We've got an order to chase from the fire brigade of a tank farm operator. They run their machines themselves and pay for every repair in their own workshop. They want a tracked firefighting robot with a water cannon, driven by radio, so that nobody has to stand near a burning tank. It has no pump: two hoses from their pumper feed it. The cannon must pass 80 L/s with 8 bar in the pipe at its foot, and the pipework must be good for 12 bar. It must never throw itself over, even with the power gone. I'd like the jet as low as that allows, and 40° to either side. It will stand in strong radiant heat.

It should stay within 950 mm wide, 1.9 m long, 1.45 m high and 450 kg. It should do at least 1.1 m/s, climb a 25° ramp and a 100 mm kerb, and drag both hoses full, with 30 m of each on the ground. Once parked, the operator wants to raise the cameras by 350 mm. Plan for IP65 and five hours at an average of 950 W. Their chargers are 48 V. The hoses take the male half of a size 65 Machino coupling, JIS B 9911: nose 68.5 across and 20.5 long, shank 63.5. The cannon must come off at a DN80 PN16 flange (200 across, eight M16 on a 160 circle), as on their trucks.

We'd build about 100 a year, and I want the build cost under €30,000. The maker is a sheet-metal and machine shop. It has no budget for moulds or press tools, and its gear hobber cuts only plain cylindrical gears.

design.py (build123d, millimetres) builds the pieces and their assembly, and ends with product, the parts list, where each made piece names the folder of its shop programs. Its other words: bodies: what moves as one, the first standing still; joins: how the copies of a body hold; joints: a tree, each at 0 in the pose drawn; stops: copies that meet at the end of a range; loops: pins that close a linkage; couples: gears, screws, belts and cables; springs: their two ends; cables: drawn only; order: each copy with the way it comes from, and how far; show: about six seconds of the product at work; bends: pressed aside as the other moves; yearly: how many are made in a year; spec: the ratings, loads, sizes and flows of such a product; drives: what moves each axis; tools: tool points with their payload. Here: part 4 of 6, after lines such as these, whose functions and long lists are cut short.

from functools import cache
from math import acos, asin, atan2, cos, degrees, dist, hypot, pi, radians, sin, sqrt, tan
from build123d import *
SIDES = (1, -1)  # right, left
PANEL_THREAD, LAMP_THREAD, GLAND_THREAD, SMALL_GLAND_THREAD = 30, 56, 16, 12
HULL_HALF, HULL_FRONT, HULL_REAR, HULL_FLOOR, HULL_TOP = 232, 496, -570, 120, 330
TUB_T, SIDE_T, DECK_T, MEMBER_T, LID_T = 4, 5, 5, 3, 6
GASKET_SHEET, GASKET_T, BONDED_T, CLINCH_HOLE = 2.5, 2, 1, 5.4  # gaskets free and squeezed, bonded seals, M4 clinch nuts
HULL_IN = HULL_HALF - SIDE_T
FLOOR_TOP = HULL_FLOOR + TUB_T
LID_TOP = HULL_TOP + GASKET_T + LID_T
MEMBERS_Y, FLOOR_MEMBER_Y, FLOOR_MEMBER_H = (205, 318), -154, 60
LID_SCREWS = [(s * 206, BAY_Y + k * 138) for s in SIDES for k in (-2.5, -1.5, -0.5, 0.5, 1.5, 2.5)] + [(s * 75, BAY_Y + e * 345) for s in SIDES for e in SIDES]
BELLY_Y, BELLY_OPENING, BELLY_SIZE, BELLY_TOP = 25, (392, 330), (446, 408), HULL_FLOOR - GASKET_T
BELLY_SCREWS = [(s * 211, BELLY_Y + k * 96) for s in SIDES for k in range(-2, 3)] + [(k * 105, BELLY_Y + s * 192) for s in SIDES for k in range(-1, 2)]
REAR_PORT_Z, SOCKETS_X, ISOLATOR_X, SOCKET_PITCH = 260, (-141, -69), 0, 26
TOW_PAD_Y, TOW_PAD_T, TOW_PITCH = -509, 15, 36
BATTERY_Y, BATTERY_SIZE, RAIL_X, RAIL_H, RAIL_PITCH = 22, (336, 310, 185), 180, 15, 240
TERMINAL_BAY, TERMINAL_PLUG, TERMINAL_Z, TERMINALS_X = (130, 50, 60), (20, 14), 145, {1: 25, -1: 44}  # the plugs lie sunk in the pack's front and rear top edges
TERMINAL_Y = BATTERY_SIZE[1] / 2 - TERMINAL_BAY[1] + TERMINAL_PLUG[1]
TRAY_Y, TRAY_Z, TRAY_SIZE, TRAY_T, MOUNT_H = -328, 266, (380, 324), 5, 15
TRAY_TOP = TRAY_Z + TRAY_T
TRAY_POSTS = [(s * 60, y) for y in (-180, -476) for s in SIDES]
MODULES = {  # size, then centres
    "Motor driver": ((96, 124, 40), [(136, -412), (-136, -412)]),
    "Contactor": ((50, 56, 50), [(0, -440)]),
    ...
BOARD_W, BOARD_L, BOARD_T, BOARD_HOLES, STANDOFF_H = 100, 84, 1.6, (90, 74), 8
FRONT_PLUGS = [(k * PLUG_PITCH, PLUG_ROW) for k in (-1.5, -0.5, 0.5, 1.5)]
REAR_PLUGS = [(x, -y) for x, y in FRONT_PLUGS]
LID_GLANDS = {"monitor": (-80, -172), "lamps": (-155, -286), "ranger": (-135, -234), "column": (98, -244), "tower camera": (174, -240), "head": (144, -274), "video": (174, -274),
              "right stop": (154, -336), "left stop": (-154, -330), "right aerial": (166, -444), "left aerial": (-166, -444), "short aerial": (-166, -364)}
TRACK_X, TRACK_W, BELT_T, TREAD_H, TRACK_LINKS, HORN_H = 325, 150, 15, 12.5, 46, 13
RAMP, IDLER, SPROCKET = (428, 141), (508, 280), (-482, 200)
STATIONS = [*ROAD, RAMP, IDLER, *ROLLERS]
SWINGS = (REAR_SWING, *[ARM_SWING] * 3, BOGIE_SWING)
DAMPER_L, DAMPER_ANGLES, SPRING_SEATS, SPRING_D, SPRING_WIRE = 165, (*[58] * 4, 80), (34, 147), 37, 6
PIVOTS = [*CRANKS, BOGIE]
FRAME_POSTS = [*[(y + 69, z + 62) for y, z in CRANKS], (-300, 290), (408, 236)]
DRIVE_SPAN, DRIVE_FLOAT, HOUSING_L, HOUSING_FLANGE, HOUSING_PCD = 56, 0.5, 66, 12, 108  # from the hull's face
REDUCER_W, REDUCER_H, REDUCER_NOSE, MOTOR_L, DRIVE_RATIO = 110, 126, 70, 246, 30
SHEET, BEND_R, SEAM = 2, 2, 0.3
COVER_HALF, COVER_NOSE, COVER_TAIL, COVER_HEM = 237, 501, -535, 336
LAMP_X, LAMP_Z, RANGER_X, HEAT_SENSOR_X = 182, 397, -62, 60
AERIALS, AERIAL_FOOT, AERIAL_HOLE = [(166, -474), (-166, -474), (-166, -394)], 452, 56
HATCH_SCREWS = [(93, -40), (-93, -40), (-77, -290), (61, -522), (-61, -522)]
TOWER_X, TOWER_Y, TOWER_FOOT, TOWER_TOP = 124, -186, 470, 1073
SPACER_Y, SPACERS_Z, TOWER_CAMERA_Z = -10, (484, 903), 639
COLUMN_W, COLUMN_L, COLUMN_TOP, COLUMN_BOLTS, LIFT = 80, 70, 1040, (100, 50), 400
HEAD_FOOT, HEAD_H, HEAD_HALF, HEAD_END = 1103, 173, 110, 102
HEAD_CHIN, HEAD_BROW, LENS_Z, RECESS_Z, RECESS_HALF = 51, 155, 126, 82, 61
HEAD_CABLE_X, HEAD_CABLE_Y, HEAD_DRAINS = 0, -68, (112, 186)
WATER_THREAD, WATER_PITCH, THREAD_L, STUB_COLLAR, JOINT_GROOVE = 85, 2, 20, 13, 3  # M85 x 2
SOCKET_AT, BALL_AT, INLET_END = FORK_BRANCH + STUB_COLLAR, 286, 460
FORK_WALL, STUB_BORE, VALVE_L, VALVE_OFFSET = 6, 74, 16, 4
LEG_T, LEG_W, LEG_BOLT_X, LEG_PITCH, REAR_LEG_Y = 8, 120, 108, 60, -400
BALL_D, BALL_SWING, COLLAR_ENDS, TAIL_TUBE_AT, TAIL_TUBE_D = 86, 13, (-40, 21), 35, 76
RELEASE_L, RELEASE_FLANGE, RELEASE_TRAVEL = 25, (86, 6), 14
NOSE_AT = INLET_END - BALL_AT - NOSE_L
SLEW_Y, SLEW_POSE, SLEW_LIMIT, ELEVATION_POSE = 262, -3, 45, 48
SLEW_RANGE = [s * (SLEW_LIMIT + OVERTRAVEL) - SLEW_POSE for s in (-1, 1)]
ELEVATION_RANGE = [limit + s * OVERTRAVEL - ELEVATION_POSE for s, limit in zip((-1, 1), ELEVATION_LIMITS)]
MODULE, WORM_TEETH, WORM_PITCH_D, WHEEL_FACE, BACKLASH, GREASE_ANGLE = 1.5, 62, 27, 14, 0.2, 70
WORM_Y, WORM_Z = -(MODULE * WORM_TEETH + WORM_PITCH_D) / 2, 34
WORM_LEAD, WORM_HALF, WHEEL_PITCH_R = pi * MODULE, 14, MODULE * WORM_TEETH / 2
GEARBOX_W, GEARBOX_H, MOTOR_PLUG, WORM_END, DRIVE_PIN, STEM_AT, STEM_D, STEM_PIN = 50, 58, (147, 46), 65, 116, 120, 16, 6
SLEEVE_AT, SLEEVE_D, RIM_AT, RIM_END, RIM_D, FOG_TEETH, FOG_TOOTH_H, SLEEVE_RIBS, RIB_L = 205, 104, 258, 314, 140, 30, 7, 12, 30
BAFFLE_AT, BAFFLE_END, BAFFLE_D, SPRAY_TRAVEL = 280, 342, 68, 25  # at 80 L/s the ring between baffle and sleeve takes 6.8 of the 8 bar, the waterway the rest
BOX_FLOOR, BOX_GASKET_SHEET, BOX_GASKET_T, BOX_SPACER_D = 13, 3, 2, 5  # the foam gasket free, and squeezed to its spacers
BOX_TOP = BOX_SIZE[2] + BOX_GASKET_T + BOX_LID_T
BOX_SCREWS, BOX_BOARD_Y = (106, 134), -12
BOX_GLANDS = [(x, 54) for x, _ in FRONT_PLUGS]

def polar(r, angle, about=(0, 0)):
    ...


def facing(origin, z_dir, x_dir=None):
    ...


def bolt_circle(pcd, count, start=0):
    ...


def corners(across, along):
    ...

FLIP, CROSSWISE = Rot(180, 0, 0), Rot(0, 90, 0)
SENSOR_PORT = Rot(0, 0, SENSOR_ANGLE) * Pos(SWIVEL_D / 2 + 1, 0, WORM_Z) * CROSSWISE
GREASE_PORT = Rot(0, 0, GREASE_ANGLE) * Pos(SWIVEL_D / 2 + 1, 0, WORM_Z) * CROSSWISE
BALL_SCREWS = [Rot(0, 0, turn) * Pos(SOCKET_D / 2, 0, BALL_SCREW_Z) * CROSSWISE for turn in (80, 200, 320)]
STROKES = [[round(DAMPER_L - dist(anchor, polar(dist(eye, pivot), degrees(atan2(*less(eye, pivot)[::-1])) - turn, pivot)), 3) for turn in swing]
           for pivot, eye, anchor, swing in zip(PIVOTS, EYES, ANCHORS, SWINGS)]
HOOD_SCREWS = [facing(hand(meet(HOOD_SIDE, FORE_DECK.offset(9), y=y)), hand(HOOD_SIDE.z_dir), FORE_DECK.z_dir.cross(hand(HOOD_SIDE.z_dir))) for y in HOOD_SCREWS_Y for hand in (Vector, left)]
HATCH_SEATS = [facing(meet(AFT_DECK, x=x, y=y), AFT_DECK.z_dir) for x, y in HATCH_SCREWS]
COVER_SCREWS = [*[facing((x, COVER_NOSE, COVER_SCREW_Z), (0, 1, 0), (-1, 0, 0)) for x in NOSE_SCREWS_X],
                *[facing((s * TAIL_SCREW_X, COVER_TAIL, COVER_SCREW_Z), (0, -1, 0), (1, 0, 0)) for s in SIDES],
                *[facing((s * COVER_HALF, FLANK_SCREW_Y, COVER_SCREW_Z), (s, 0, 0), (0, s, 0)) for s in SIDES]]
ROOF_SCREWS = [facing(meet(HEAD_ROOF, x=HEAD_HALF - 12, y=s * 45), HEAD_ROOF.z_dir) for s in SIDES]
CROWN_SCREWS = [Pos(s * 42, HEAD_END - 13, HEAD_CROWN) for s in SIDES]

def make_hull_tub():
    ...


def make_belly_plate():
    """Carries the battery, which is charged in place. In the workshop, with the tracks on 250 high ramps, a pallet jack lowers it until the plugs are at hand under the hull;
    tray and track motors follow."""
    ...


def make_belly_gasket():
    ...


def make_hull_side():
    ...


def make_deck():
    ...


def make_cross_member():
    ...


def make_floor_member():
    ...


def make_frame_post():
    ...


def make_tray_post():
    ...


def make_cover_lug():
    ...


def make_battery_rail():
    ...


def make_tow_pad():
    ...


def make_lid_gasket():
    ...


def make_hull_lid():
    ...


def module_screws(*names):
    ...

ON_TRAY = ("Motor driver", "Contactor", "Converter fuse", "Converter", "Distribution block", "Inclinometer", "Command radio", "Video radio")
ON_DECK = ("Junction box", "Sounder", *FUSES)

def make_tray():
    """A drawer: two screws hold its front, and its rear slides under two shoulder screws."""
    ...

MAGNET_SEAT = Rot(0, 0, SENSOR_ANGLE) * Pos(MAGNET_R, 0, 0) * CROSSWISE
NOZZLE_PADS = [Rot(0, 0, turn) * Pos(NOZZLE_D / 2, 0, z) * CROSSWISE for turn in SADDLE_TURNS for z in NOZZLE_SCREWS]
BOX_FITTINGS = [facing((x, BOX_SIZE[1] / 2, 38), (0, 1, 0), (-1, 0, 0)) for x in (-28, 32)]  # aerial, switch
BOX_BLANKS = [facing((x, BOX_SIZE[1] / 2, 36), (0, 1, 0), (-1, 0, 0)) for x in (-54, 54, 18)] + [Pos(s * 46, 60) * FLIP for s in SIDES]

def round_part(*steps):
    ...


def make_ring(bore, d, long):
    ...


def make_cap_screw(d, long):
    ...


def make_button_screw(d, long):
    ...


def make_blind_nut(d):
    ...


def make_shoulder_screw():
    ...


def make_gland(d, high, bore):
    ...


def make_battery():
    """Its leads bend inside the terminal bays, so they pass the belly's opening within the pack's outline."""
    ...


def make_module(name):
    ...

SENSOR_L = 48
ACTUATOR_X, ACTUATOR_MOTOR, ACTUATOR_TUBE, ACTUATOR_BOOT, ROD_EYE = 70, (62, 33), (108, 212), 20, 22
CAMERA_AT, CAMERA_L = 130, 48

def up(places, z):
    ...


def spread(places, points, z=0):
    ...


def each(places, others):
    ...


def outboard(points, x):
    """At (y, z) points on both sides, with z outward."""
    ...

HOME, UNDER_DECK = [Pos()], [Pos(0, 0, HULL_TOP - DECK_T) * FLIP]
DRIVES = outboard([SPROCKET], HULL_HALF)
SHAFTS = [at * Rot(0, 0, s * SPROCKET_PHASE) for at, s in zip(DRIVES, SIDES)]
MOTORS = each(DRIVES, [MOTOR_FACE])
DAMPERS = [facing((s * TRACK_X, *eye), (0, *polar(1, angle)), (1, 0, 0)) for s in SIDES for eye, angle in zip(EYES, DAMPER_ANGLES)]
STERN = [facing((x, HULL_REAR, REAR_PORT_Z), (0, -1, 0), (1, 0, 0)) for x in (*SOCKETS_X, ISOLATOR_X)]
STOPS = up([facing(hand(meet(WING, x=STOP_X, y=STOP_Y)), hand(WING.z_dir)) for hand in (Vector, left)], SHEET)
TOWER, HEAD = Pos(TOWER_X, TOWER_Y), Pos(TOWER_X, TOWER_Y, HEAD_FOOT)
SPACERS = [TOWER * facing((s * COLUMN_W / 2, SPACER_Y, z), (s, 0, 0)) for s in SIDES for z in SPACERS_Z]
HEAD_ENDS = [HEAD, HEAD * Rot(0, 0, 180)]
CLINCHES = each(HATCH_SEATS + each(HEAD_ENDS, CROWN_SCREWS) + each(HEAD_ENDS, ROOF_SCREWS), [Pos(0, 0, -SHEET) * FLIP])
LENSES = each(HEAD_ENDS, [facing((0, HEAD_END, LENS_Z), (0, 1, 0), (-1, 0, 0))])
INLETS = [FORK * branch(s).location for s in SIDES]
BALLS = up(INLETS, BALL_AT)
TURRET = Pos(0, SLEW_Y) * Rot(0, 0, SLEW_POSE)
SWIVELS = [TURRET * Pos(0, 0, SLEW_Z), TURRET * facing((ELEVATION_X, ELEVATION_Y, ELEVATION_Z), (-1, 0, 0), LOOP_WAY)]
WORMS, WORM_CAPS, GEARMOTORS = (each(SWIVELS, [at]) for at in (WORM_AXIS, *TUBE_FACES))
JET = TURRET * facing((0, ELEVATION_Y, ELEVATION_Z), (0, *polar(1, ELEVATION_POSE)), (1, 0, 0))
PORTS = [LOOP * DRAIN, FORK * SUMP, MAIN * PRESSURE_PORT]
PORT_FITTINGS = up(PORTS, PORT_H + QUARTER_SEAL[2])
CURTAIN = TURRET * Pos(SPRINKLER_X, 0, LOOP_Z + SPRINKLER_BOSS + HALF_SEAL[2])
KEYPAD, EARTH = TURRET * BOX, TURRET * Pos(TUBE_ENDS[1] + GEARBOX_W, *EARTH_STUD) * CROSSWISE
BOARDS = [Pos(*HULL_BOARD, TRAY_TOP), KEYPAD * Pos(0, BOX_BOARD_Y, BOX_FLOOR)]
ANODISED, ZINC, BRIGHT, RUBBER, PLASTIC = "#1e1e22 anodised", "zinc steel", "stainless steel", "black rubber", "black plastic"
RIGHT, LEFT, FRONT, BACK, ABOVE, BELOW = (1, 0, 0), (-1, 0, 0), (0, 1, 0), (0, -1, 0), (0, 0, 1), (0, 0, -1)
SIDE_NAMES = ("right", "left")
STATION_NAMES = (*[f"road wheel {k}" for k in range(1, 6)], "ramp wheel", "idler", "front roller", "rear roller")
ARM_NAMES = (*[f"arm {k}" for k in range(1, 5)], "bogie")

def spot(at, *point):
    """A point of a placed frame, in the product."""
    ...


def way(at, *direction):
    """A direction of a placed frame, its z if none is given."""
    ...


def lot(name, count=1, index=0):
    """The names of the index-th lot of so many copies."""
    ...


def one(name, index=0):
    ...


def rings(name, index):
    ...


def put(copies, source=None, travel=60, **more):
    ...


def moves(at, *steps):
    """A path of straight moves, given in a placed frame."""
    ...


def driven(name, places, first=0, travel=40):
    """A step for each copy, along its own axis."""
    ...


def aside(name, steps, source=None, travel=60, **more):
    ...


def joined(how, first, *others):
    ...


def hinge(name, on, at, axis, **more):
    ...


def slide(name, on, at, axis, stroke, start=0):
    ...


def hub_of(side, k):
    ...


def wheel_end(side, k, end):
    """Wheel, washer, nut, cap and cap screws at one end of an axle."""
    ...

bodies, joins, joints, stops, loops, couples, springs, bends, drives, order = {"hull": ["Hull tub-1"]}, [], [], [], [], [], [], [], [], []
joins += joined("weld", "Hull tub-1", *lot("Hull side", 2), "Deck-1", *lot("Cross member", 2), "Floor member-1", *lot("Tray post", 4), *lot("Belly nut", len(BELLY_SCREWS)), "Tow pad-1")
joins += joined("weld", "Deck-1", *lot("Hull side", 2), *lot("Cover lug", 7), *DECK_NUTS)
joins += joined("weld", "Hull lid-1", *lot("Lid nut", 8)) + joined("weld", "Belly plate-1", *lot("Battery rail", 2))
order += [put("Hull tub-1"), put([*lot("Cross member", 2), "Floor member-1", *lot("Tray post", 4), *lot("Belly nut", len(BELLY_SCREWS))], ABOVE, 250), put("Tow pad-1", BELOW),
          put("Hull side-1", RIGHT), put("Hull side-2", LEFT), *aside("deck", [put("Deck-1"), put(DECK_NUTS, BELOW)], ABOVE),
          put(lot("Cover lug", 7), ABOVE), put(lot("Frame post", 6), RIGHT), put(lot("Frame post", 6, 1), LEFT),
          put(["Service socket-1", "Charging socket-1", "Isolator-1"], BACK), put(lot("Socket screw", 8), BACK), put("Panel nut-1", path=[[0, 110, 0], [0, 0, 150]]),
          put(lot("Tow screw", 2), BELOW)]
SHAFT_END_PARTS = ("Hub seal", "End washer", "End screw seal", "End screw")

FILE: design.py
for side, (s, hand) in enumerate(zip(SIDES, SIDE_NAMES)):
    out, inward, sprocket, track = (s, 0, 0), (-s, 0, 0), f"{hand} sprocket", one("Track", side)
    joins += joined("weld", one("Hull side", side), *lot("Frame post", 6, side))

    # Track drive
    bodies[sprocket] = [*[one(n, side) for n in ("Drive shaft", "Reducer output", "Sprocket hub", "Sprocket", *SHAFT_END_PARTS)],
                        *lot("Key", 2, side), *lot("Sprocket screw", 8, side), *lot("Drive bearing inner", 2, side)]
    bodies[f"{hand} rotor"] = [one("Motor rotor", side), one("Reducer input", side)]
    joints += [hinge(sprocket, "hull", (s * TRACK_X, *SPROCKET), LEFT), hinge(f"{hand} rotor", "hull", spot(MOTORS[side]), FRONT)]
    couples += [{"follows": f"{hand} rotor", "drive": sprocket, "ratio": s * DRIVE_RATIO, "between": [one("Reducer input", side), one("Reducer output", side)], "unit": True}]
    drives += [{"joint": sprocket, "by": [one("Motor stator", side), one("Motor rotor", side)], "rated": 135, "peak": 375, "speed": 560, "brake": True}]
    joins += joined("press", one("Drive housing", side), *lot("Drive bearing outer", 2, side), one("Lip seal", side))
    joins += joined("press", one("Drive shaft", side), *lot("Drive bearing inner", 2, side))
    order += aside(f"{hand} gearmotor", [put([one(f"Reducer {n}", side) for n in ("case", "output", "input")]), put([one("Motor stator", side), one("Motor rotor", side)], FRONT),
                                         put(lot("Motor screw", 4, side), FRONT, 280)], path=[[-s * 40, 0, 0], [0, 0, 44], [0, 60, 0], [0, 0, 210]])
    order += aside(f"{hand} cartridge", [
        put(one("Drive housing", side)),
        *aside(f"{hand} shaft", [put(one("Drive shaft", side)), put(rings("Drive bearing", 2 * side), inward, 110), put(rings("Drive bearing", 2 * side + 1), out, 110),
                                 put(lot("Key", 2, side), way(SHAFTS[side], *RIGHT))], inward, 140),
        put(one("Lip seal", side), out, 80), put(one("Housing seal", side), inward, 100)], out, 120)
    order += [put(lot("Screw seal", 6, side), out), put(lot("Housing screw", 6, side), out),
              *aside(f"{hand} drive wheel", [put(one("Sprocket hub", side)), put(one("Sprocket", side), inward), put(lot("Sprocket screw", 8, side), out)], out, 90),
              *[put(one(name, side), out) for name in SHAFT_END_PARTS]]

    # Running gear: frames, arms and bogies are MAG welded
    frames = [one("Inner frame", side), one("Outer frame", side)]
    ties = [hub_of(side, 7), hub_of(side, 8), one("Jack block", side)]
    joins += joined("weld", frames[0], *ties) + joined("weld", frames[1], *ties, *lot("Skirt post", 4, side))
    axle_steps = [[put(rings("Wheel bearing", 2 * n + 1), LEFT), put(one("Axle", n), RIGHT, 110), put(rings("Wheel bearing", 2 * n), RIGHT)] for n in range(9 * side, 9 * side + 9)]
    gear = [put(frames[0]), put(ties, ABOVE, 120), put(frames[1], out), put(lot("Skirt post", 4, side), out), *axle_steps[7], *axle_steps[8],
            *aside(f"{hand} jack", [put(one("Jack screw", side)), put(one("Jack nut", side), FRONT)], path=[[0, -60, 0], [0, 0, 120]]),
            *aside(f"{hand} idler hub", [put(hub_of(side, 6)), *axle_steps[6]], FRONT, 90)]
    for k, name in enumerate(ARM_NAMES):
        n, arm, damper = 5 * side + k, f"{hand} {name}", DAMPERS[5 * side + k]
        plate, stations = (one("Swing arm", 4 * side + k), [k]) if k < 4 else (one("Bogie", side), [4, 5])
        hubs = [hub_of(side, j) for j in stations]
        bodies[arm] = [plate, *hubs, one("Pivot boss", n), one("Pivot bush", n), *[ring for j in stations for ring in lot("Wheel bearing outer", 2, 9 * side + j)]]
        kind, index = ("Rear damper", side) if k == 0 else ("Damper", 3 * side + k - 1) if k < 4 else ("Bogie damper", side)
        barrel, rod, spring, buffer = (one(f"{kind} {part}", index) for part in ("body", "rod", "spring", "buffer"))
        rebound = [one("Rebound buffer", side)] * (k == 4)
        bodies[f"{arm} damper"] = [barrel, spring, *rebound]
        bodies[f"{arm} rod"] = [rod, buffer, one("Clevis pin", n), one("Clevis clip", n)]
        joins += joined("weld", plate, *hubs, one("Pivot boss", n)) + joined("press", one("Pivot boss", n), one("Pivot bush", n))
        joints += [hinge(arm, "hull", (s * TRACK_X, *PIVOTS[k]), LEFT, range=list(SWINGS[k])),
                   hinge(f"{arm} damper", "hull", spot(damper, 0, 0, DAMPER_L), LEFT), slide(f"{arm} rod", f"{arm} damper", spot(damper), way(damper), *STROKES[k][::-1])]
        loops += [{"between": [f"{arm} rod", arm], "at": spot(damper), "axis": LEFT}]
        springs += [{"copy": spring, "from": [f"{arm} rod", spot(damper, 0, 0, SPRING_SEATS[0])], "to": [f"{arm} damper", spot(damper, 0, 0, SPRING_SEATS[1])]}]
        bends += [[buffer, barrel], *[[copy, rod] for copy in rebound]]
        stops += [{"joint": arm, "at": end, "between": [rod, barrel]} for end in SWINGS[k]]
        gear += aside(f"{arm} unit", [put(plate), put([*hubs, one("Pivot boss", n)], out), put(one("Pivot bush", n), out), put(one("Pivot pin", n), out),
                                      *[step for j in stations for step in axle_steps[j]]], BELOW, 200)
        gear += [*[put(one(part, 2 * n + end), source) for end, source in enumerate((RIGHT, LEFT)) for part in ("Pivot washer", "Pivot screw")],
                 put([rod, barrel, spring, buffer, *rebound], path=[*moves(damper, (0, 0, 260 if k else 60)), [0, 0, 200]])]
    gear += [put(lot("Anchor pin", 5, side) + lot("Clevis pin", 5, side), out, 90), put(lot("Anchor clip", 5, side) + lot("Clevis clip", 5, side), path=[[0, -11, 0], [-s * 60, 0, 0]])]
    gear += [put([copy for k in range(9) for copy in wheel_end(side, k, end)[layer]], source) for end, source in enumerate((RIGHT, LEFT)) for layer in range(5)]
    for k, name in enumerate(STATION_NAMES):
        n, wheel = 9 * side + k, f"{hand} {name}"
        bodies[wheel] = [one("Axle", n), *lot("Wheel bearing inner", 2, n), *[copy for end in (0, 1) for layer in wheel_end(side, k, end) for copy in layer]]
        joins += joined("press", hub_of(side, k), *lot("Wheel bearing outer", 2, n)) + joined("press", one("Axle", n), *lot("Wheel bearing inner", 2, n))
        joints += [hinge(wheel, f"{hand} {ARM_NAMES[min(k, 4)]}" if k < 6 else "hull", (s * TRACK_X, *STATIONS[k]), LEFT)]
        couples += [{"follows": wheel, "drive": sprocket, "between": [wheel_end(side, k, side)[0][0], one("Sprocket", side)], "belt": track}]
    order += [*aside(f"{hand} running gear", gear, out, 200), put(lot("Frame washer", 6, side), out), put(lot("Frame screw", 6, side), out),
              put(track, in_place="wound"),  # the endless track is laid over the wheels with the idler drawn back
              put(f"{hand.title()} skirt-1", out), put(lot("Skirt screw", 4, side), out)]

# Tray, lid and battery
order += [put(lot("Tray mount", 4), ABOVE, 120), put(lot("Tray keeper", 2), ABOVE, 120),
          *aside("wired tray", [put("Tray-1"), put([one(name, k) for name in ON_TRAY for k in range(len(MODULES[name][1]))] + lot("Board standoff", 4), ABOVE),
                                put(lot("Module screw", len(module_screws(*ON_TRAY))), ABOVE),
                                put("Control board-1", ABOVE), put(lot("Board screw", 4), ABOVE)], path=[[0, BELLY_Y - TRAY_Y, 0], [0, 0, -220]]),
          put(lot("Tray screw", 2), ABOVE, 120), put("Lid gasket-1", ABOVE),
          *aside("lid", [put("Hull lid-1"), put(lot("Lid nut", 8), BELOW), put(lot("Lid gland", len(LID_GLANDS)) + lot("Aerial post", 3), ABOVE),
                         put(lot("Screw seal", 3, 4), BELOW), put(lot("Aerial screw", 3), BELOW)], ABOVE, 150),
          *[put(lot(name, len(LID_SCREWS)), ABOVE) for name in ("Lid screw seal", "Lid screw")], put([*map(one, ON_DECK)], ABOVE), put(lot("Deck screw", len(module_screws(*ON_DECK))), ABOVE, 120),
          *aside("battery pallet", [put("Belly plate-1"), put(lot("Battery rail", 2), ABOVE), put("Belly gasket-1", ABOVE), put("Battery-1", ABOVE), put(lot("Battery screw", 4), ABOVE, 250)], BELOW, 240),
          put(lot("Belly screw", len(BELLY_SCREWS)), BELOW)]

# Manifold: TIG welds with gas purge
joins += joined("weld", "Y piece-1", *lot("Inlet stub", 2), "Main pipe-1", "Port boss-1") + joined("weld", "Main pipe-1", "Pipe mitre-1", "Port boss-2", *lot("Pipe leg", 2, 1))
joins += joined("weld", "Upstand-1", "Pipe mitre-1", "Pedestal flange-1") + joined("weld", "Pedestal flange-1", *lot("Pipe leg", 2))
order += [*aside("manifold", [put("Main pipe-1"), put("Y piece-1", BACK), *driven("Inlet stub", INLETS), put("Pipe mitre-1", FRONT), put("Upstand-1", ABOVE), put("Pedestal flange-1", ABOVE),
                              put(["Pipe leg-1", "Pipe leg-3"], RIGHT), put(["Pipe leg-2", "Pipe leg-4"], LEFT), *driven("Port boss", PORTS[1:]), *driven("Port seal", PORTS[1:], 1),
                              put("Drain cock-2", way(PORTS[1])), put("Pressure sensor-1", way(PORTS[2]))], ABOVE, 200), put(lot("Leg screw", 8), ABOVE, 160)]


def clinched(sheet, first, count, source, travel=60):
    """A sheet that has its nuts pressed in before it is welded."""
    nuts = [one("Clinch nut", first + k) for k in range(count)]
    joins.extend(joined("press", sheet, *nuts))
    return aside(f"{sheet} with nuts", [put(sheet), put(nuts, way(CLINCHES[first]), 10)], source, travel)


# Tower and cover: TIG corner welds, ground
joins += joined("weld", "Tower shell-1", "Tower wall-1", "Tower strip-2") + joined("weld", "Tower wall-1", "Tower strip-1")
joins += joined("weld", "Cover top-1", "Right cheek-1", "Left cheek-1", "Nose frame-1", "Hatch frame-1", *lot("Hood tab", 8))
joins += [join for hand in ("Right", "Left") for join in joined("weld", f"{hand} flank-1", f"{hand} cheek-1", "Nose frame-1", "Tail panel-1", "Hatch frame-1")]
order += [put(["Column-1", "Neck-1"], ABOVE, 200), put(lot("Column screw", 4), ABOVE, 800), *driven("Tower spacer", SPACERS),
          *aside("tower", [put("Tower shell-1"), put("Tower wall-1", RIGHT), put(lot("Tower strip", 2), BACK)], ABOVE, 700), put("Tower screw-1", RIGHT), put("Tower screw-3", LEFT),
          *aside("cover", [put("Cover top-1"), *[put(lot("Hood tab", 8)[k::2], path=[[-s * 30, 0, 0], [0, 0, 80]]) for k, s in enumerate(SIDES)],
                           *clinched("Hatch frame-1", 0, 5, BELOW), put("Right cheek-1", RIGHT), put("Left cheek-1", LEFT),
                           put("Right flank-1", RIGHT), put("Left flank-1", LEFT), put("Nose frame-1", FRONT), put("Tail panel-1", BACK),
                           *driven("Stop button", STOPS, travel=60), *driven("Panel nut", each(STOPS, [FLIP]), 3, 180)], ABOVE, 800),
          *aside("nose", [put("Nose panel-1"), put([*lot("Lamp", 2), "Ranger-1", "Heat sensor-1"], FRONT), put([*lot("Lamp nut", 2), "Panel nut-2", "Sensor nut-1"], BACK)], FRONT),
          *driven("Cover screw", COVER_SCREWS), put("Hatch-1", ABOVE, 700), *driven("Hatch screw", HATCH_SEATS), put("Tower screw-2", RIGHT), put("Tower screw-4", LEFT),
          put("Tower camera-1", FRONT), put("Panel nut-3", path=[[0, -15, 0], [0, 0, 500]]), put("Tower panel-1", ABOVE, 700), put(lot("Panel screw", 10), BACK),
          put(["Right aerial-1", "Left aerial-1", "Short aerial-1"], ABOVE)]

# Inlets
for side, (hand, inlet) in enumerate(zip(SIDE_NAMES, INLETS)):
    flap, valve = f"{hand} check flap", [one("Check flap", side), one("Check seat", side)]
    bodies[flap] = valve[:1]
    joints += [hinge(flap, "hull", spot(inlet, 0, VALVE_OFFSET, SOCKET_AT + THREAD_L + VALVE_L / 2), way(inlet, *RIGHT), range=[0, 90], holds_by="load")]
    stops += [{"joint": flap, "at": angle, "between": valve} for angle in (0, 90)]
    order += [put(one("Thread seal", side), way(inlet)),
              *aside(f"{hand} socket", [put(one("Inlet socket", side)), put(one("Valve seal", side), way(inlet, *BELOW)), put(valve, way(inlet, *BELOW))], way(inlet))]
    swivel, release, ball, ring, tube, tail = f"{hand} inlet", f"{hand} release ring", *[one(name, side) for name in ("Inlet ball", "Release ring", "Tail tube", "Hose tail")]
    bodies[swivel], bodies[release] = [ball, tube, tail, *lot("Tail seal", 2, side)], [ring]
    joints += [{**hinge(swivel, "hull", spot(BALLS[side]), way(inlet), range=[-BALL_SWING, BALL_SWING], holds_by=[one("Ball seal", side), ball]), "type": "ball"},
               {**slide(release, swivel, spot(BALLS[side], 0, 0, NOSE_AT), way(inlet, *BELOW), RELEASE_TRAVEL), "holds_by": "hand"}]
    stops += [{"joint": release, "at": 0, "between": [ring, tail]}, {"joint": release, "at": RELEASE_TRAVEL, "between": [ring, tube]}]
    order += [*aside(f"{hand} ball", [put(one("Ball collar", side)), *[put(one(name, side), way(inlet, *BELOW)) for name in ("Ball seal", "Collar seal")],
                                      put(ball, way(inlet, *BELOW), 100)], way(inlet)),
              *[step for k, at in enumerate(each([BALLS[side]], BALL_SCREWS), 3 * side)
                for step in aside(f"collar lock {k + 1}", [put(one("Ball screw", k)), put(one("Ball screw nut", k), way(at, *BELOW))], way(at), 20)],
              *aside(f"{hand} tail tube", [put(tube), put(one("Tail seal", 2 * side), way(inlet, *BELOW)), put(one("Tail seal", 2 * side + 1), way(inlet))], way(inlet)),
              *aside(f"{hand} coupling", [put(tail), put(ring, way(inlet, *BELOW), 80)], way(inlet))]


# Monitor: the waterways are TIG welded
def on_spindle(k):
    return [one(name, k) for name in ("Worm wheel", "Wheel key", "Home magnet", "Preload nut", "Bearing seal", "Swivel seal")] + lot("Swivel bearing inner", 2, k) + lot("Stop lug", 2, k)


def spindle_steps(k):
    along = way(SWIVELS[k])
    return [put(lot("Stop lug", 2, k), along, 90), *aside(f"ring {k + 1}", [put(one("Retaining ring", k)), put(one("Wiper seal", k), along)], along, 90), put(rings("Swivel bearing", 2 * k), along, 90),
            put(one("Wheel key", k), way(SWIVELS[k], *RIGHT)), *aside(f"wheel {k + 1}", [put(one("Worm wheel", k)), put(one("Home magnet", k), way(SWIVELS[k] * MAGNET_SEAT))], along, 90),
            *[put(copies, along, 90) for copies in (one("Bearing spacer", k), rings("Swivel bearing", 2 * k + 1), one("Preload nut", k), one("Bearing seal", k), one("Swivel seal", k))]]


def worm_steps(k):
    along, back, crosswise = way(WORMS[k]), way(WORMS[k], *BELOW), way(WORMS[k], *LEFT)
    return [*[put(one("Ring screw", 6 * k + n), path=moves(SWIVELS[k] * FLIP, (0, 0, 13), (*polar(15, 60 * n), 0), (*polar(150, 180 if 0 < n < 4 else 270), 0))) for n in range(6)],
            *aside(f"worm {k + 1}", [put(one("Worm", k)), put(rings("Worm bearing", 2 * k), back)], back, 120, lead=WORM_LEAD, at=spot(WORMS[k])),
            put(rings("Worm bearing", 2 * k + 1), path=moves(WORMS[k], (0, 0, 20), (-100, 0, 0))),  # pressed on both rings, against an anvil under the worm's other end
            put(one("Worm cap", k), back), put(lot("Worm cap screw", 3, k), back),
            put(GEAR_UNITS[k], path=moves(WORMS[k], (0, 0, 7), (-250, 0, 0))), put(lot("Gearmotor screw", 3, k), along, 200),
            put(STEMS[k], along, 200), put(one("Stem pin", k), crosswise), put(HAND_CRANKS[k], along), put(one("Handwheel pin", k), crosswise),
            put(one("Home sensor", k), way(SWIVELS[k] * SENSOR_PORT), 11), put(one("Grease nipple", k), way(SWIVELS[k] * GREASE_PORT), 20)]


STEMS, HAND_CRANKS = ("Slew stem-1", "Elevation stem-1"), ("Slew handwheel-1", "Elevation handwheel-1")
GEAR_UNITS = [[f"{axis} gearmotor-1", f"{axis} gearmotor output-1"] for axis in ("Slew", "Elevation")]
bodies["slew"] = [*[copy for name, count in (("Swivel housing", 2), ("Retaining ring", 2), ("Ring screw", 12), ("Swivel bearing outer", 4), ("Worm bearing outer", 4), ("Worm cap", 2),
                                             ("Worm cap screw", 6), ("Bearing spacer", 2), ("Wiper seal", 2), ("Gearmotor screw", 6), ("Home sensor", 2), ("Bracket screw", 2), ("Box screw", 2),
                                             ("Keypad screw", 4), ("Gasket spacer", 4), ("Blanking screw", len(BOX_BLANKS)), ("Box gland", 4), ("Grease nipple", 2), ("Seal liner", 2), ("Sprinkler seal", 2))
                    for copy in lot(name, count)],
                  *map(one, ("Riser elbow", "Return bend", "Stem guide", "Drain boss", "Port seal", "Drain cock", "Sprinkler valve", "Valve coil", "Sprinkler", "Sprinkler crown",
                             "Keypad bracket", "Keypad box", "Keypad gasket", "Keypad lid", "Keypad", "Stub aerial", "Box switch", "Slew gearmotor", "Elevation gearmotor",
                             "Thermal pad", "Rating plate", "Earth screw", "Earth nut")),
                  "Control board-2", *lot("Board standoff", 4, 1), *lot("Board screw", 4, 1)]
bodies["elevation"] = [*map(one, ("Elevation spindle", "Outlet elbow", "Outlet stub", "Nozzle body", "Spider", "Baffle stem", "Baffle", "Sleeve seal", "Spray actuator", "Aiming camera")),
                       *on_spindle(1), "Nozzle seal-1", "Lock ring-1", "Circlip-1", "Dome nut-1", *lot("Stem nut", 2), *lot("Saddle screw", 4)]
bodies["spray"] = ["Spray sleeve-1", "Spray rod-1", "Rod screw-1"]
joints += [hinge("slew", "hull", spot(SWIVELS[0]), ABOVE, range=SLEW_RANGE),
           hinge("elevation", "slew", spot(SWIVELS[1]), way(TURRET, *RIGHT), range=ELEVATION_RANGE),
           slide("spray", "elevation", spot(JET, 0, 0, SLEEVE_AT), way(JET), SPRAY_TRAVEL)]
for k, (axis, shaft, speed, rated, peak) in enumerate((("slew", "Riser-1", 24, 34, 48), ("elevation", "Elevation spindle-1", 10, 59, 82))):
    bodies[f"{axis} worm"] = [*[one(name, k) for name in ("Worm", "Stem pin", "Handwheel pin")], GEAR_UNITS[k][1], STEMS[k], HAND_CRANKS[k], *lot("Worm bearing inner", 2, k)]
    joints += [hinge(f"{axis} worm", "slew", spot(WORMS[k]), way(WORMS[k]))]
    couples += [{"follows": f"{axis} worm", "drive": axis, "ratio": WORM_TEETH, "between": [one("Worm", k), one("Worm wheel", k)]}]
    drives += [{"joint": axis, "by": GEAR_UNITS[k], "rated": rated, "peak": peak, "speed": speed}]  # the worm locks itself, and passes 40% of the power
    stops += [{"joint": axis, "at": end, "between": [one("Retaining ring", k), lug]} for end, lug in zip((SLEW_RANGE, ELEVATION_RANGE)[k], lot("Stop lug", 2, k))]
    joins += joined("weld", shaft, *lot("Stop lug", 2, k)) + joined("glue", one("Seal liner", k), one("Swivel housing", k))
    joins += joined("press", shaft, one("Swivel bearing inner", 2 * k)) + joined("press", one("Worm", k), *lot("Worm bearing inner", 2, k))
    joins += joined("press", one("Swivel housing", k), *lot("Swivel bearing outer", 2, k), *lot("Worm bearing outer", 2, k))
    joins += joined("press", STEMS[k], one("Stem pin", k), one("Handwheel pin", k)) + joined("glue", one("Home magnet", k), one("Worm wheel", k))
drives += [{"joint": "spray", "by": ["Spray actuator-1", "Spray rod-1"], "rated": 500, "peak": 500, "speed": 5}]
joins += joined("weld", "Riser-1", "Riser flange-1", *lot("Riser gusset", 4)) + joined("weld", "Riser flange-1", *lot("Riser gusset", 4))
joins += joined("weld", "Riser elbow-1", "Swivel housing-1", "Return bend-1", "Stem guide-1") + joined("weld", "Return bend-1", "Swivel housing-2", "Drain boss-1")
joins += joined("weld", "Outlet elbow-1", "Elevation spindle-1", "Outlet stub-1") + joined("snap", "Circlip-1", "Nozzle body-1") + joined("glue", "Keypad-1", "Keypad lid-1")
joins += joined("glue", "Keypad box-1", "Thermal pad-1", "Rating plate-1")
downstream, upstream, box_up = way(JET), way(JET, *BELOW), way(KEYPAD)
order += aside("monitor", [
    # Each housing is welded to its own bend and finish-bored; the two halves are then joined in a jig by one butt weld, far from the seats
    *aside("slew half", [put("Swivel housing-1"), put("Riser elbow-1", ABOVE)]),
    *aside("elevation half", [put("Return bend-1"), put("Swivel housing-2", way(TURRET, *RIGHT)), put("Drain boss-1", way(PORTS[0]))], way(TURRET, *LEFT), 150),
    put("Stem guide-1", way(WORMS[1], *LEFT)), *driven("Seal liner", each(SWIVELS, [FLIP]), travel=80),
    *aside("outlet", [put("Outlet elbow-1"), put("Elevation spindle-1", way(SWIVELS[1])), put("Outlet stub-1", downstream), *spindle_steps(1)], way(TURRET, *RIGHT), 90), *worm_steps(1),
    *aside("riser", [put("Riser-1"), put("Riser flange-1", BELOW), put(lot("Riser gusset", 4), ABOVE, 200), *spindle_steps(0)], BELOW, 150), *worm_steps(0),
    put("Lock ring-1", downstream), put("Nozzle seal-1", downstream),
    *aside("nozzle", [put("Nozzle body-1"), put("Sleeve seal-1", downstream), put("Spray sleeve-1", downstream, 100),
                      *aside("stem", [put("Baffle stem-1"), put("Stem nut-1", upstream), put("Spider-1", upstream), put("Dome nut-1", upstream), put("Stem nut-2", downstream)], upstream, 220),
                      put("Circlip-1", upstream), put("Baffle-1", downstream),
                      put(["Spray actuator-1", "Spray rod-1"], way(JET, *RIGHT)), put(lot("Saddle screw", 2), way(JET * NOZZLE_PADS[0])), put("Rod screw-1", way(JET, *RIGHT)),
                      put("Aiming camera-1", way(JET, *FRONT)), put(lot("Saddle screw", 2, 1), way(JET, *FRONT), 90)], downstream),
    put("Port seal-1", way(PORTS[0])), put("Drain cock-1", way(PORTS[0])),
    *[put(copies, ABOVE) for copies in ("Sprinkler seal-1", ["Sprinkler valve-1", "Valve coil-1"], "Sprinkler seal-2", "Sprinkler-1", "Sprinkler crown-1")],
    *aside("bracket", [put("Keypad bracket-1"), put("Earth screw-1", way(EARTH)), put("Earth nut-1", way(EARTH, *BELOW))], ABOVE), put(lot("Bracket screw", 2), ABOVE),
    *aside("box", [put("Keypad box-1"), *driven("Blanking screw", each([KEYPAD], BOX_BLANKS))], box_up),
    put(lot("Box screw", 2), way(KEYPAD, *BELOW), 30), put(lot("Board standoff", 4, 1), box_up, 70), put(lot("Box gland", 4), way(KEYPAD, *BELOW), 20),
    put(["Stub aerial-1", "Box switch-1"], way(KEYPAD, *FRONT), 20), put("Rating plate-1", way(KEYPAD, *RIGHT)),
    *[put(copies, box_up, 70) for copies in ("Thermal pad-1", "Control board-2", lot("Board screw", 4, 1), "Keypad gasket-1", lot("Gasket spacer", 4), "Keypad lid-1", lot("Keypad screw", 4), "Keypad-1")],
], path=[[0, 0, 1], [0, -140, 0], [0, 0, 700]])
FLANGE_WAYS = [[400, 0, 0], *[[0, 400, 0]] * 2, *[[-400, 0, 0]] * 2, *[[0, -250, 40]] * 2, [400, 0, 0]]
order.insert(-2, put("Flange gasket-1", path=[[0, 0, 1], [0, -140, 0], [0, 0, 100]]))

order += [*[put(one("Flange screw", k), path=[[0, 0, 62], run]) for k, run in enumerate(FLANGE_WAYS)],
          put("Front hood-1", path=[[0, 0, 6], [0, 250, 0]]), put("Rear hood-1", path=[[0, 0, 32], [0, -100, 8], [-400, 0, 0]]), *driven("Hood screw", HOOD_SCREWS, travel=15)]

# Head: TIG corner welds, ground
bodies["head lift"] = ["Neck-1", "Head floor-1", "Head lid-1", "Head plate-1", "Gas detector-1", "Head gland-1", "Panel nut-6", "Panel nut-7", *lot("Head screw", 8), *lot("Neck screw", 4),
                       *lot("Clinch nut", len(CLINCHES))[len(HATCH_SCREWS):],
                       *[copy for name in ("Head face", "Head side", "Lens plate", "Head camera", "Detector screw") for copy in lot(name, 2)]]
joints += [slide("head lift", "hull", spot(HEAD), ABOVE, LIFT)]
drives += [{"joint": "head lift", "by": ["Column-1", "Neck-1"], "rated": 300, "peak": 300, "speed": 15}]
joins += joined("weld", "Head floor-1", *lot("Head face", 2), *lot("Head side", 2)) + [join for k in (0, 1) for join in joined("weld", one("Head face", k), one("Lens plate", k), *lot("Head side", 2))]
order += [*aside("head", [put("Head floor-1"), put("Head face-1", FRONT), put("Head face-2", BACK),
                          *clinched("Lens plate-1", 5, 2, ABOVE, 120), *clinched("Lens plate-2", 7, 2, ABOVE, 120), *clinched("Head side-1", 9, 2, RIGHT), *clinched("Head side-2", 11, 2, LEFT),
                          put("Head plate-1", BELOW), put("Head gland-1", ABOVE, 200), put("Gas detector-1", ABOVE, 200), put(lot("Detector screw", 2), ABOVE, 200), *driven("Head camera", LENSES, travel=60),
                          *[put(one("Panel nut", 5 + k), path=[[0, -s * 45, 0], [0, 0, 100]]) for k, s in enumerate(SIDES)]], ABOVE),
          put(lot("Neck screw", 4), ABOVE, 200), put("Head lid-1", ABOVE), *driven("Head screw", each(HEAD_ENDS, ROOF_SCREWS + CROWN_SCREWS))]


# ---------------------------------------------------------------- cables

PLUS, MINUS, SHEATH, WHITE = "red rubber", "black rubber", "black rubber", "white rubber"
GLAND_TOP, UNDER_LID, ON_LID = LID_TOP + 25, 313, LID_TOP + 5
PLUGS = [spot(BOARDS[0], x, y, STANDOFF_H + BOARD_T + 10) for x, y in FRONT_PLUGS + REAR_PLUGS]
BOX_PLUGS = [(x, y + BOX_BOARD_Y, BOX_FLOOR + STANDOFF_H + BOARD_T + 10) for x, y in FRONT_PLUGS + REAR_PLUGS]


def bound(name, axis, sign):
    """Where a module's face lies along x (0) or y (1)."""
    size, centres = MODULES[name]
    return centres[0][axis] + sign * size[axis] / 2


ISOLATOR_END, SOCKET_END = HULL_REAR + 36, HULL_REAR + 16
DRIVER_IN, DRIVER_FRONT, DRIVER_REAR = bound("Motor driver", 0, -1), bound("Motor driver", 1, 1), bound("Motor driver", 1, -1)
CONTACTOR_SIDE, CONTACTOR_FRONT, CONTACTOR_Y = bound("Contactor", 0, 1), bound("Contactor", 1, 1), bound("Contactor", 1, 0)
CONVERTER_SIDE, RADIO_FRONT = bound("Converter", 0, 1), bound("Command radio", 1, 1)
JUNCTION_SIDE, JUNCTION_FRONT, JUNCTION_Y = bound("Junction box", 0, 1), bound("Junction box", 1, 1), bound("Junction box", 1, 0)
OVER_TRAY, RADIO_TOP = TRAY_TOP + 24, TRAY_TOP + MODULES["Video radio"][0][2]
BLOCK_RIGHT, BLOCK_LEFT, BLOCK_FRONT = (bound("Distribution block", *face) for face in ((0, 1), (0, -1), (1, 1)))
BLOCK_TOP = TRAY_TOP + MODULES["Distribution block"][0][2]
DETECTOR_TOP = SHEET + MODULES["Gas detector"][0][2]


def station(body, frame, point, direction):
    return [body, spot(frame, *point), way(frame, *direction)]


def laid(*points, body="hull", frame=Pos(), sweep=45):
    """The stations of a cable that is laid from point to point, each corner rounded as widely as its legs allow."""
    points = [Vector(*p) for p in points]
    legs = [b - a for a, b in zip(points, points[1:])]
    stations = [(points[0], legs[0])]
    for k, (before, after) in enumerate(zip(legs, legs[1:]), 1):
        back = min(sweep, before.length / (1 if k == 1 else 2) - 0.25, after.length / (1 if k == len(legs) - 1 else 2) - 0.25)
        stations += [(points[k] - before.normalized() * back, before), (points[k] + after.normalized() * back, after)]
    return [station(body, frame, point, direction) for point, direction in [*stations, (points[-1], legs[-1])]]


def lead(d, stations, finish=SHEATH):
    return {"d": d, "finish": finish, "through": stations}


def at_height(point, z):
    return point[0], point[1], z


def gland(name, z):
    return at_height(LID_GLANDS[name], z)


def risen(name, level, top=GLAND_TOP):
    """From a level under the lid, up through a gland."""
    return [gland(name, z) for z in (level, LID_TOP + 10, top)]


def plugged(number, z=UNDER_LID):
    """Up out of a plug of the hull's board."""
    return PLUGS[number - 1], at_height(PLUGS[number - 1], z)


def terminal(end, s):
    """Where a lead leaves its plug at the battery's front (1) or rear (-1)."""
    return s * TERMINALS_X[end], BATTERY_Y + end * TERMINAL_Y, BELLY_TOP + RAIL_H + TERMINAL_Z


def to_fuse(name, s):
    """From the battery's front, in a service loop that hangs between the cross members, and up through the deck."""
    (x, y), (lane, _, z), (down, back_up) = MODULES[name][1][0], terminal(1, s), (sum(MEMBERS_Y) / 2 - e * 28 for e in SIDES)
    loop = [(down, z), (down, FLOOR_TOP + 12), (back_up, FLOOR_TOP + 12), (back_up, z), (MEMBERS_Y[1] + 40, z)]
    return terminal(1, s), *[(lane, *p) for p in loop], (x, y - 6, z), (x, y - 6, HULL_TOP)


def to_driver(s):
    """From the battery's rear, over the floor member, in a service loop along the floor, and up through the tray."""
    lane, _, z = terminal(-1, s)
    loop = [(FLOOR_MEMBER_Y + 8, z), (FLOOR_MEMBER_Y + 8, 215), (-215, FLOOR_TOP + 8), (-385, FLOOR_TOP + 8), (-385, OVER_TRAY)]
    return terminal(-1, s), *[(lane, *p) for p in loop], (s * DRIVER_IN, -385, OVER_TRAY)


def from_fuse(name, s):
    """Down through the deck, and aft along the hull's side."""
    x, y = MODULES[name][1][0]
    return (x, y + 6, HULL_TOP), (x, y + 6, 255), (s * 180, 390, 255), (s * 180, 195, 255), (s * 205, 140, 275), (s * 205, -502, 275)


def under_hood(aside):
    """Between two flange screws, and up through the hood between two of the riser's gussets."""
    return [spot(Pos(0, SLEW_Y) * Rot(0, 0, 45), aside, -r, z) for r, z in ((130, 505), (56, 505), (56, 545))]


def past_worm(x):
    """Up behind the slew worm, and forward over it."""
    return [station("slew", TURRET, (x, -97, 655), ABOVE), station("slew", TURRET, (x + 14, -52, 703), (0.3, 1, 0))]


def from_box(k):
    """From a front plug of the monitor's board, out through its gland."""
    x, y = BOX_GLANDS[k]
    return laid(BOX_PLUGS[k], at_height(BOX_PLUGS[k], 52), (x, y, 52), (x, y, -22), body="slew", frame=KEYPAD)


def backward(stations):
    return [[body, point, [-v for v in direction]] for body, point, direction in stations[::-1]]


def into_gearmotor(k):
    return station("slew", GEARMOTORS[k], (MOTOR_PLUG[0], -MOTOR_PLUG[1], GEARBOX_W / 2), FRONT)


# Rails
#   48 V: battery, 100 Ah, 200 A peak -> 125 A fuse -> isolator -> contactor -> both motor drivers, 16 and 10 mm2
#     charged through the 25 A stern socket, a 20 A fuse and the battery's one-way port, so the socket's pins are dead
#   24 V: converter, 15 A, fed ahead of the contactor through a 15 A fuse -> distribution block -> J1 of the hull's board, 5 A, and of the monitor's, 8 A, 1.5 mm2
#   24 V for the bridges: on each board through a relay whose coil hangs on the stop chain
#   12 V: converter, 5 A -> both radios; through the video radio to tower and aiming cameras, and through the distribution block, 1 A, to the head
#   3.3 V: each board's own regulator, 0.5 A
# Loads and inputs; on each board, sensors, loads and stop chain have a self-resetting fuse each
#   track motors, 36 A rated, 100 A peak: each its motor driver, phase cable 3 x 6 mm2; brake and encoder: the same driver, feedback cable
#   elevation and slew motors, 2.5 A, 3.5 A peak, with two-channel Hall encoder and home sensor: monitor board J2 and J3; an axis that meets a stop while homing turns back
#   spray actuator, 0.6 A, with end switches: monitor board J4; handset receiver J7, keypad J8
#   lifting column, 1.7 A, with end switches: hull board J4
#   sprinkler valve, 0.35 A, ranger, heat sensor and pressure sensor: hull board J2; lamps, 0.85 A, and sounder: J5; all through the junction box
#   stop chain: both buttons in series on hull board J6 -> contactor's coil and hull relay -> monitor's supply cable -> box switch on J6 -> monitor relay; either button cuts all six drives
#   CAN: hull board J7 -> motor drivers, service socket, command radio; J1 -> distribution block -> inclinometer, gas detector and monitor board, in their supply cables
# The battery's leads are sleeved against chafing, and are plugged in before the pack is raised
# The leads of tray and nose panel have plugs and service loops of 350, and are drawn direct
# Inside hull
cables = [
    lead(8, laid(*to_fuse("Fuse holder", 1)), PLUS),  # battery to fuse
    lead(8, laid(*from_fuse("Fuse holder", 1), (110, -502, 275), (56, -502, REAR_PORT_Z - 8), (0, -502, REAR_PORT_Z - 8), (0, ISOLATOR_END, REAR_PORT_Z - 8)), PLUS),  # fuse to isolator
    lead(8, laid((0, ISOLATOR_END, REAR_PORT_Z + 8), (0, bound("Contactor", 1, -1), OVER_TRAY + 10)), PLUS),  # isolator to contactor
    *[lead(7, laid((s * CONTACTOR_SIDE, CONTACTOR_Y, OVER_TRAY), (s * DRIVER_IN, CONTACTOR_Y, OVER_TRAY)), PLUS) for s in SIDES],  # contactor to drivers
    *[lead(7, laid(*to_driver(s)), MINUS) for s in SIDES],  # battery to drivers
    *[lead(9, laid((s * DRIVER_IN, -366, OVER_TRAY), (s * 55, -366, OVER_TRAY), (s * 55, -366, 200), (s * 120, -366, 200)), "orange rubber") for s in SIDES],  # motor phases
    *[lead(5, laid((s * DRIVER_IN, -354, 288), (s * 68, -354, 288), (s * 68, -354, 225), (s * 100, -290, 215), (s * 100, -178, 200), (s * 136, -178, 200))) for s in SIDES],  # brakes and encoders
    lead(7, laid(*from_fuse("Charging fuse", -1), (SOCKETS_X[1], -502, 275), (SOCKETS_X[1], SOCKET_END, REAR_PORT_Z))),  # charging
    lead(7, laid(*to_fuse("Charging fuse", -1))),
    lead(7, laid((8, CONTACTOR_FRONT, 287), (8, bound("Converter fuse", 1, -1), 287)), PLUS),  # converter
    lead(4, laid((8, bound("Converter fuse", 1, 1), 287), (8, bound("Converter", 1, -1), 287)), PLUS),
    lead(4, laid((-DRIVER_IN, -396, 282), (-25, -396, 282), (-25, bound("Converter", 1, -1), 282)), MINUS),  # from the left driver's minus terminal
    lead(6, laid((CONVERTER_SIDE, -216, 285), (BLOCK_LEFT, -216, 285))),  # 24 V and 12 V to the distribution block
    lead(5, laid(*plugged(1), (-110, -208, UNDER_LID), (54, -208, UNDER_LID), (54, -208, BLOCK_TOP))),  # 24 V, CAN and stop chain of the hull's board
    lead(4, laid((CONVERTER_SIDE, -290, 285), (bound("Command radio", 0, -1), -290, 285))),  # 12 V to the radios
    lead(4, laid((CONVERTER_SIDE, -236, 289), (140, -236, 289), (140, RADIO_FRONT, 289))),
    lead(4, laid(*plugged(7, 304), (-115, DRIVER_FRONT, 300))),  # CAN
    lead(4, laid((-DRIVER_IN, -406, 301), (DRIVER_IN, -406, 301))),
    lead(4, laid((104, DRIVER_FRONT, 286), (104, bound("Command radio", 1, -1), 286))),
    lead(4, laid((BLOCK_RIGHT, -208, 280), (bound("Inclinometer", 0, -1), -208, 280))),
    lead(4, laid((SOCKETS_X[0], SOCKET_END, REAR_PORT_Z + 4), (SOCKETS_X[0], -505, 295), (SOCKETS_X[0], DRIVER_REAR, 295))),
    lead(3, laid(*plugged(6, 307), (-100, -325, 307), (-12, -325, 307), (-12, CONTACTOR_FRONT, 307))),  # contactor's coil
    *[lead(4, [*laid(*plugged(6), *risen(f"{hand} stop", UNDER_LID)), station("hull", stop, (0, 0, -40), ABOVE)])
      for hand, stop in zip(SIDE_NAMES, STOPS)],  # stop buttons
    *[lead(4, [*laid((*radio, RADIO_TOP), (*radio, UNDER_LID + 3), *turn, *risen(name, UNDER_LID + 3)), ["hull", [x, y + 18, AERIAL_FOOT], list(ABOVE)]])
      for name, radio, turn, (x, y) in zip(("right aerial", "left aerial", "short aerial"), ((176, -312), (134, -312), (90, -312)), ([], [(-60, -380, UNDER_LID + 3)], []), AERIALS)],  # aerials
    lead(5, laid(*plugged(4, 309), *risen("column", 309, 400), (LID_GLANDS["column"][0], TOWER_Y - COLUMN_L / 2, 400))),  # lifting column
    lead(4, laid((LID_GLANDS["tower camera"][0], RADIO_FRONT, 286), *risen("tower camera", 286, 400),
                 *[spot(TOWER, *p) for p in ((50, 20, 400), (50, 20, 570), (40, 42, 610), (12, 46, TOWER_CAMERA_Z))])),  # tower camera
    lead(4, laid((BLOCK_RIGHT, -228, 283), (150, -228, 283), (150, RADIO_FRONT, 283))),  # the head's video
    lead(5, [*laid((BLOCK_RIGHT, -220, 290), (LID_GLANDS["head"][0], -220, 302), *risen("head", 302, 440)),
             *[station("hull", TOWER * Pos(HEAD_CABLE_X, HEAD_CABLE_Y) * Rot(0, 0, 90 * k), (20, 0, 500 + 7 * k), (0, 1, 0.22)) for k in range(41)],
             *laid((HEAD_CABLE_X, HEAD_CABLE_Y, -220), (HEAD_CABLE_X, HEAD_CABLE_Y, 75), (12, -28, 75), (12, -28, DETECTOR_TOP), body="head lift", frame=HEAD, sweep=24)]),  # coiled lead to the head
    *[lead(4, laid((0, 25, DETECTOR_TOP), (0, 25, LENS_Z), (0, HEAD_END - 40, LENS_Z), body="head lift", frame=end)) for end in HEAD_ENDS],  # head cameras
    lead(6, laid(*plugged(5, 410), (-185, -200, 410), (-185, -100, ON_LID), (-185, 378, ON_LID), (-JUNCTION_SIDE, 378, ON_LID))),  # trunks to the junction box
    lead(6, laid(*plugged(2, 410), (-160, -150, 410), (-175, -60, ON_LID), (-175, 364, ON_LID), (-JUNCTION_SIDE, 364, ON_LID))),
    lead(6, laid(gland("video", RADIO_TOP), gland("video", 410), (205, -200, 410), (190, -100, ON_LID), (190, 370, ON_LID), (JUNCTION_SIDE, 370, ON_LID))),
    *[lead(5, laid((s * JUNCTION_SIDE, 392, 358), (s * LAMP_X, 400, LAMP_Z), (s * LAMP_X, COVER_NOSE + SHEET - 40, LAMP_Z))) for s in SIDES],  # lamps
    *[lead(4, laid((x * 0.8, JUNCTION_FRONT, 358), (x, 445, LAMP_Z), (x, COVER_NOSE + SHEET - depth, LAMP_Z))) for x, depth in ((RANGER_X, 16), (HEAT_SENSOR_X, 36))],  # ranger, heat sensor
    lead(4, laid((0, JUNCTION_FRONT, 355), (0, bound("Sounder", 1, -1), 355))),  # sounder
    lead(4, laid(*[spot(PORT_FITTINGS[2], 0, 0, SENSOR_L + z) for z in (0, 34)], (-150, 356, 358), (-JUNCTION_SIDE, 356, 358))),  # pressure sensor
    lead(6, [*laid((50, BLOCK_FRONT, 286), (50, LID_GLANDS["monitor"][1], 286), *risen("monitor", 286, 400), (-80, -20, 400), (-60, 50, 490), *under_hood(9)),
             station("slew", TURRET, (48, -97, 650), ABOVE), station("slew", TURRET, (52, -58, 690), FRONT), *backward(from_box(0))]),  # monitor's supply
    lead(6, [*from_box(1), station("slew", TURRET, (68, 55, 684), (-0.7, 1, 0)), station("slew", TURRET, (5, 72, 715), (-1, 0, 1)),
             station("slew", TURRET, (-28, 92, 760), (-0.2, 1, 1)), into_gearmotor(1)]),  # elevation motor
    lead(6, [*from_box(2), station("slew", TURRET, (124, 18, 630), (0, 0.15, -1)), station("slew", TURRET, (108, 56, 566), (-0.5, 1, 0)), into_gearmotor(0)]),  # slew motor
    lead(6, [*from_box(3), station("slew", TURRET, (138, 20, 625), (0, 0.3, -1)), station("slew", TURRET, (128, 105, 562), (-0.2, 1, 0)),
             station("elevation", JET, (*ACTUATOR_MOTOR, ACTUATOR_TUBE[0] - ACTUATOR_BOOT), ABOVE)]),  # spray actuator
    lead(4, [station("slew", SWIVELS[0] * SENSOR_PORT, (11, 0, 6), RIGHT), station("slew", TURRET, (5, 66, 596), RIGHT), station("slew", GEARMOTORS[0], (120, 0, -2), ABOVE)]),  # home sensors
    lead(5, [station("slew", SWIVELS[1] * SENSOR_PORT, (-11, 0, 6), LEFT), station("slew", SWIVELS[1], (-8, 74, WORM_Z + 42), RIGHT),
             station("slew", SWIVELS[1], (25, 84, WORM_Z + 16), (1, 0, -1)), station("slew", GEARMOTORS[1], (MOTOR_PLUG[0], 0, -2), ABOVE)]),
    lead(4, [*laid((30, JUNCTION_Y, 370), (30, JUNCTION_Y, 410), (140, 330, 420), (140, 120, 440), *under_hood(0)), *past_worm(34), station("slew", TURRET, (55, 70, 678), (-0.1, 1, -0.6)),
             station("slew", TURRET, (30, 160, 562), (-0.3, 1, -0.4)), station("elevation", JET, (0, 100, CAMERA_AT - CAMERA_L), ABOVE)], WHITE),  # aiming camera
    lead(4, [*laid((-30, JUNCTION_Y, 370), (-30, JUNCTION_Y, 410), (-120, 330, 420), (-120, 90, 440), (-30, 80, 490), *under_hood(-8)), *past_worm(28), station("slew", TURRET, (52, 25, 695), (-0.1, 1, 0)),
             station("slew", TURRET, (0, 60, 712), (-1, 0, 0.7)), station("slew", TURRET, (-58, 50, 830), (-0.3, -0.4, 1)),
             station("slew", CURTAIN, (38, -52, 45), BACK)], WHITE),  # sprinkler valve
    *[lead(2, laid(BOX_PLUGS[k], at_height(BOX_PLUGS[k], 44), (at.position.X, 30, 44), spot(at, 0, 0, -depth), body="slew", frame=KEYPAD * Pos(s * 1.5, 0)), core)
      for k, at, depth in zip((6, 5), BOX_FITTINGS, (8, 12)) for s, core in zip(SIDES, (PLUS, MINUS))],  # handset receiver, switch
    lead(1, laid(BOX_PLUGS[7], at_height(BOX_PLUGS[7], BOX_TOP), body="slew", frame=KEYPAD)),  # keypad's tail
    lead(1.5, [station("hull", STERN[1], *p) for p in (((0, -3, 19), BACK), ((-3, -44, 11), BELOW), ((-10, -16, 3), FRONT))], BRIGHT),  # tether of the socket's cap
]


def placed(piece, places):
    return [at * piece for at in places]


if __name__ == "__main__":
    assembly = Compound(children=[
        *placed(make_hull_tub(), HOME),  # Hull tub
        *placed(make_hull_side(), [facing((x, 0, 0), (1, 0, 0), (0, 1, 0)) for x in (HULL_IN, -HULL_HALF)]),  # Hull side
        *placed(make_deck(), up(HOME, HULL_TOP - DECK_T)),  # Deck
        *placed(make_cross_member(), [Pos(0, y, (FLOOR_TOP + HULL_TOP - DECK_T) / 2) * Rot(90, 0, 0) for y in MEMBERS_Y]),  # Cross member
        *placed(make_floor_member(), [Pos(0, FLOOR_MEMBER_Y, FLOOR_TOP) * Rot(90, 0, 0)]),  # Floor member
        *placed(make_frame_post(), outboard(FRAME_POSTS, HULL_HALF)),  # Frame post
        *placed(make_tray_post(), spread(HOME, TRAY_POSTS, FLOOR_TOP)),  # Tray post
        *placed(make_cover_lug(), up(COVER_SCREWS[:3], -SHEET) + COVER_SCREWS[3:]),  # Cover lug
        *placed(make_battery_rail(), [Pos(s * RAIL_X, BATTERY_Y, BELLY_TOP + RAIL_H / 2) for s in SIDES]),  # Battery rail
        *placed(make_tow_pad(), [Pos(0, TOW_PAD_Y, HULL_FLOOR - TOW_PAD_T / 2)]),  # Tow pad
        *placed(make_button_screw(10, 12), [Pos(s * TOW_PITCH / 2, TOW_PAD_Y, HULL_FLOOR - TOW_PAD_T) * FLIP for s in SIDES]),  # Tow screw
        *placed(make_belly_plate(), up(HOME, BELLY_TOP - TUB_T)),  # Belly plate
        *placed(make_belly_gasket(), up(HOME, HULL_FLOOR - GASKET_T / 2)),  # Belly gasket
        *placed(make_blind_nut(8), spread(HOME, BELLY_SCREWS, FLOOR_TOP)),  # Belly nut
        *placed(make_button_screw(8, 20), each(spread(HOME, BELLY_SCREWS, BELLY_TOP - TUB_T), [FLIP])),  # Belly screw
        *placed(make_lid_gasket(), up(HOME, HULL_TOP + GASKET_T / 2)),  # Lid gasket
        *placed(make_hull_lid(), up(HOME, HULL_TOP + GASKET_T)),  # Hull lid
        *placed(make_blind_nut(8), each(spread([Pos(0, REAR_LEG_Y)], corners(2 * LEG_BOLT_X, LEG_PITCH)) + spread([TOWER], corners(*COLUMN_BOLTS)), [Pos(0, 0, LID_TOP - LID_T) * FLIP])),  # Lid nut
        *placed(make_blind_nut(8), each(spread([Pos(0, SLEW_Y)], corners(2 * LEG_BOLT_X, LEG_PITCH)), UNDER_DECK)),  # Deck nut
        *placed(make_blind_nut(6), each(spread(HOME, LID_SCREWS), UNDER_DECK)),  # Rim nut
        *placed(make_blind_nut(4), each(spread(HOME, module_screws(*ON_DECK)), UNDER_DECK)),  # Module nut
        *placed(make_cap_screw(6, 20), spread(HOME, LID_SCREWS, LID_TOP + BONDED_T)),  # Lid screw
        *placed(make_ring(6.7, 11, BONDED_T), spread(HOME, LID_SCREWS, LID_TOP)),  # Lid screw seal
        *placed(make_ring(8.7, 14, BONDED_T), spread(DRIVES, bolt_circle(HOUSING_PCD, 6), HOUSING_FLANGE) + each(spread(HOME, AERIALS, LID_TOP - LID_T), [FLIP])),  # Screw seal
        *placed(make_gland(GLAND_THREAD, 25, 9), spread(HOME, LID_GLANDS.values(), LID_TOP)),  # Lid gland
        *placed(make_battery(), [Pos(0, BATTERY_Y, BELLY_TOP + RAIL_H)]),  # Battery
        *placed(make_cap_screw(8, 16), spread([Pos(0, BATTERY_Y)], corners(2 * RAIL_X, RAIL_PITCH), BELLY_TOP + RAIL_H + 4)),  # Battery screw
        *placed(round_part((0, -10), (6, -10), (6, 0), (20, 0), (20, MOUNT_H), (6, MOUNT_H), (6, 6), (0, 6)), spread(HOME, TRAY_POSTS, TRAY_Z - MOUNT_H)),  # Tray mount
        *placed(make_tray(), up(HOME, TRAY_Z)),  # Tray
        *placed(make_cap_screw(6, 12), spread(HOME, TRAY_POSTS[:2], TRAY_TOP)),  # Tray screw
        *placed(make_shoulder_screw(), spread(HOME, TRAY_POSTS[2:], TRAY_Z)),  # Tray keeper
        *placed(make_module("Motor driver"), spread(HOME, MODULES["Motor driver"][1], TRAY_TOP)),  # Motor driver
        *placed(make_module("Contactor"), spread(HOME, MODULES["Contactor"][1], TRAY_TOP)),  # Contactor
        *placed(make_module("Converter"), spread(HOME, MODULES["Converter"][1], TRAY_TOP)),  # Converter
        *placed(make_module("Inclinometer"), spread(HOME, MODULES["Inclinometer"][1], TRAY_TOP)),  # Inclinometer
        *placed(make_module("Command radio"), spread(HOME, MODULES["Command radio"][1], TRAY_TOP)),  # Command radio
        *placed(make_module("Video radio"), spread(HOME, MODULES["Video radio"][1], TRAY_TOP)),  # Video radio
        *placed(make_module("Converter fuse"), spread(HOME, MODULES["Converter fuse"][1], TRAY_TOP)),  # Converter fuse
        *placed(make_module("Distribution block"), spread(HOME, MODULES["Distribution block"][1], TRAY_TOP)),  # Distribution block
        *placed(make_module("Fuse holder"), spread(HOME, MODULES["Fuse holder"][1], HULL_TOP)),  # Fuse holder
        *placed(make_module("Charging fuse"), spread(HOME, MODULES["Charging fuse"][1], HULL_TOP)),  # Charging fuse
        *placed(make_module("Junction box"), spread(HOME, MODULES["Junction box"][1], HULL_TOP)),  # Junction box
        *placed(make_module("Sounder"), spread(HOME, MODULES["Sounder"][1], HULL_TOP)),  # Sounder
        *placed(make_module("Gas detector"), up([HEAD], SHEET)),  # Gas detector
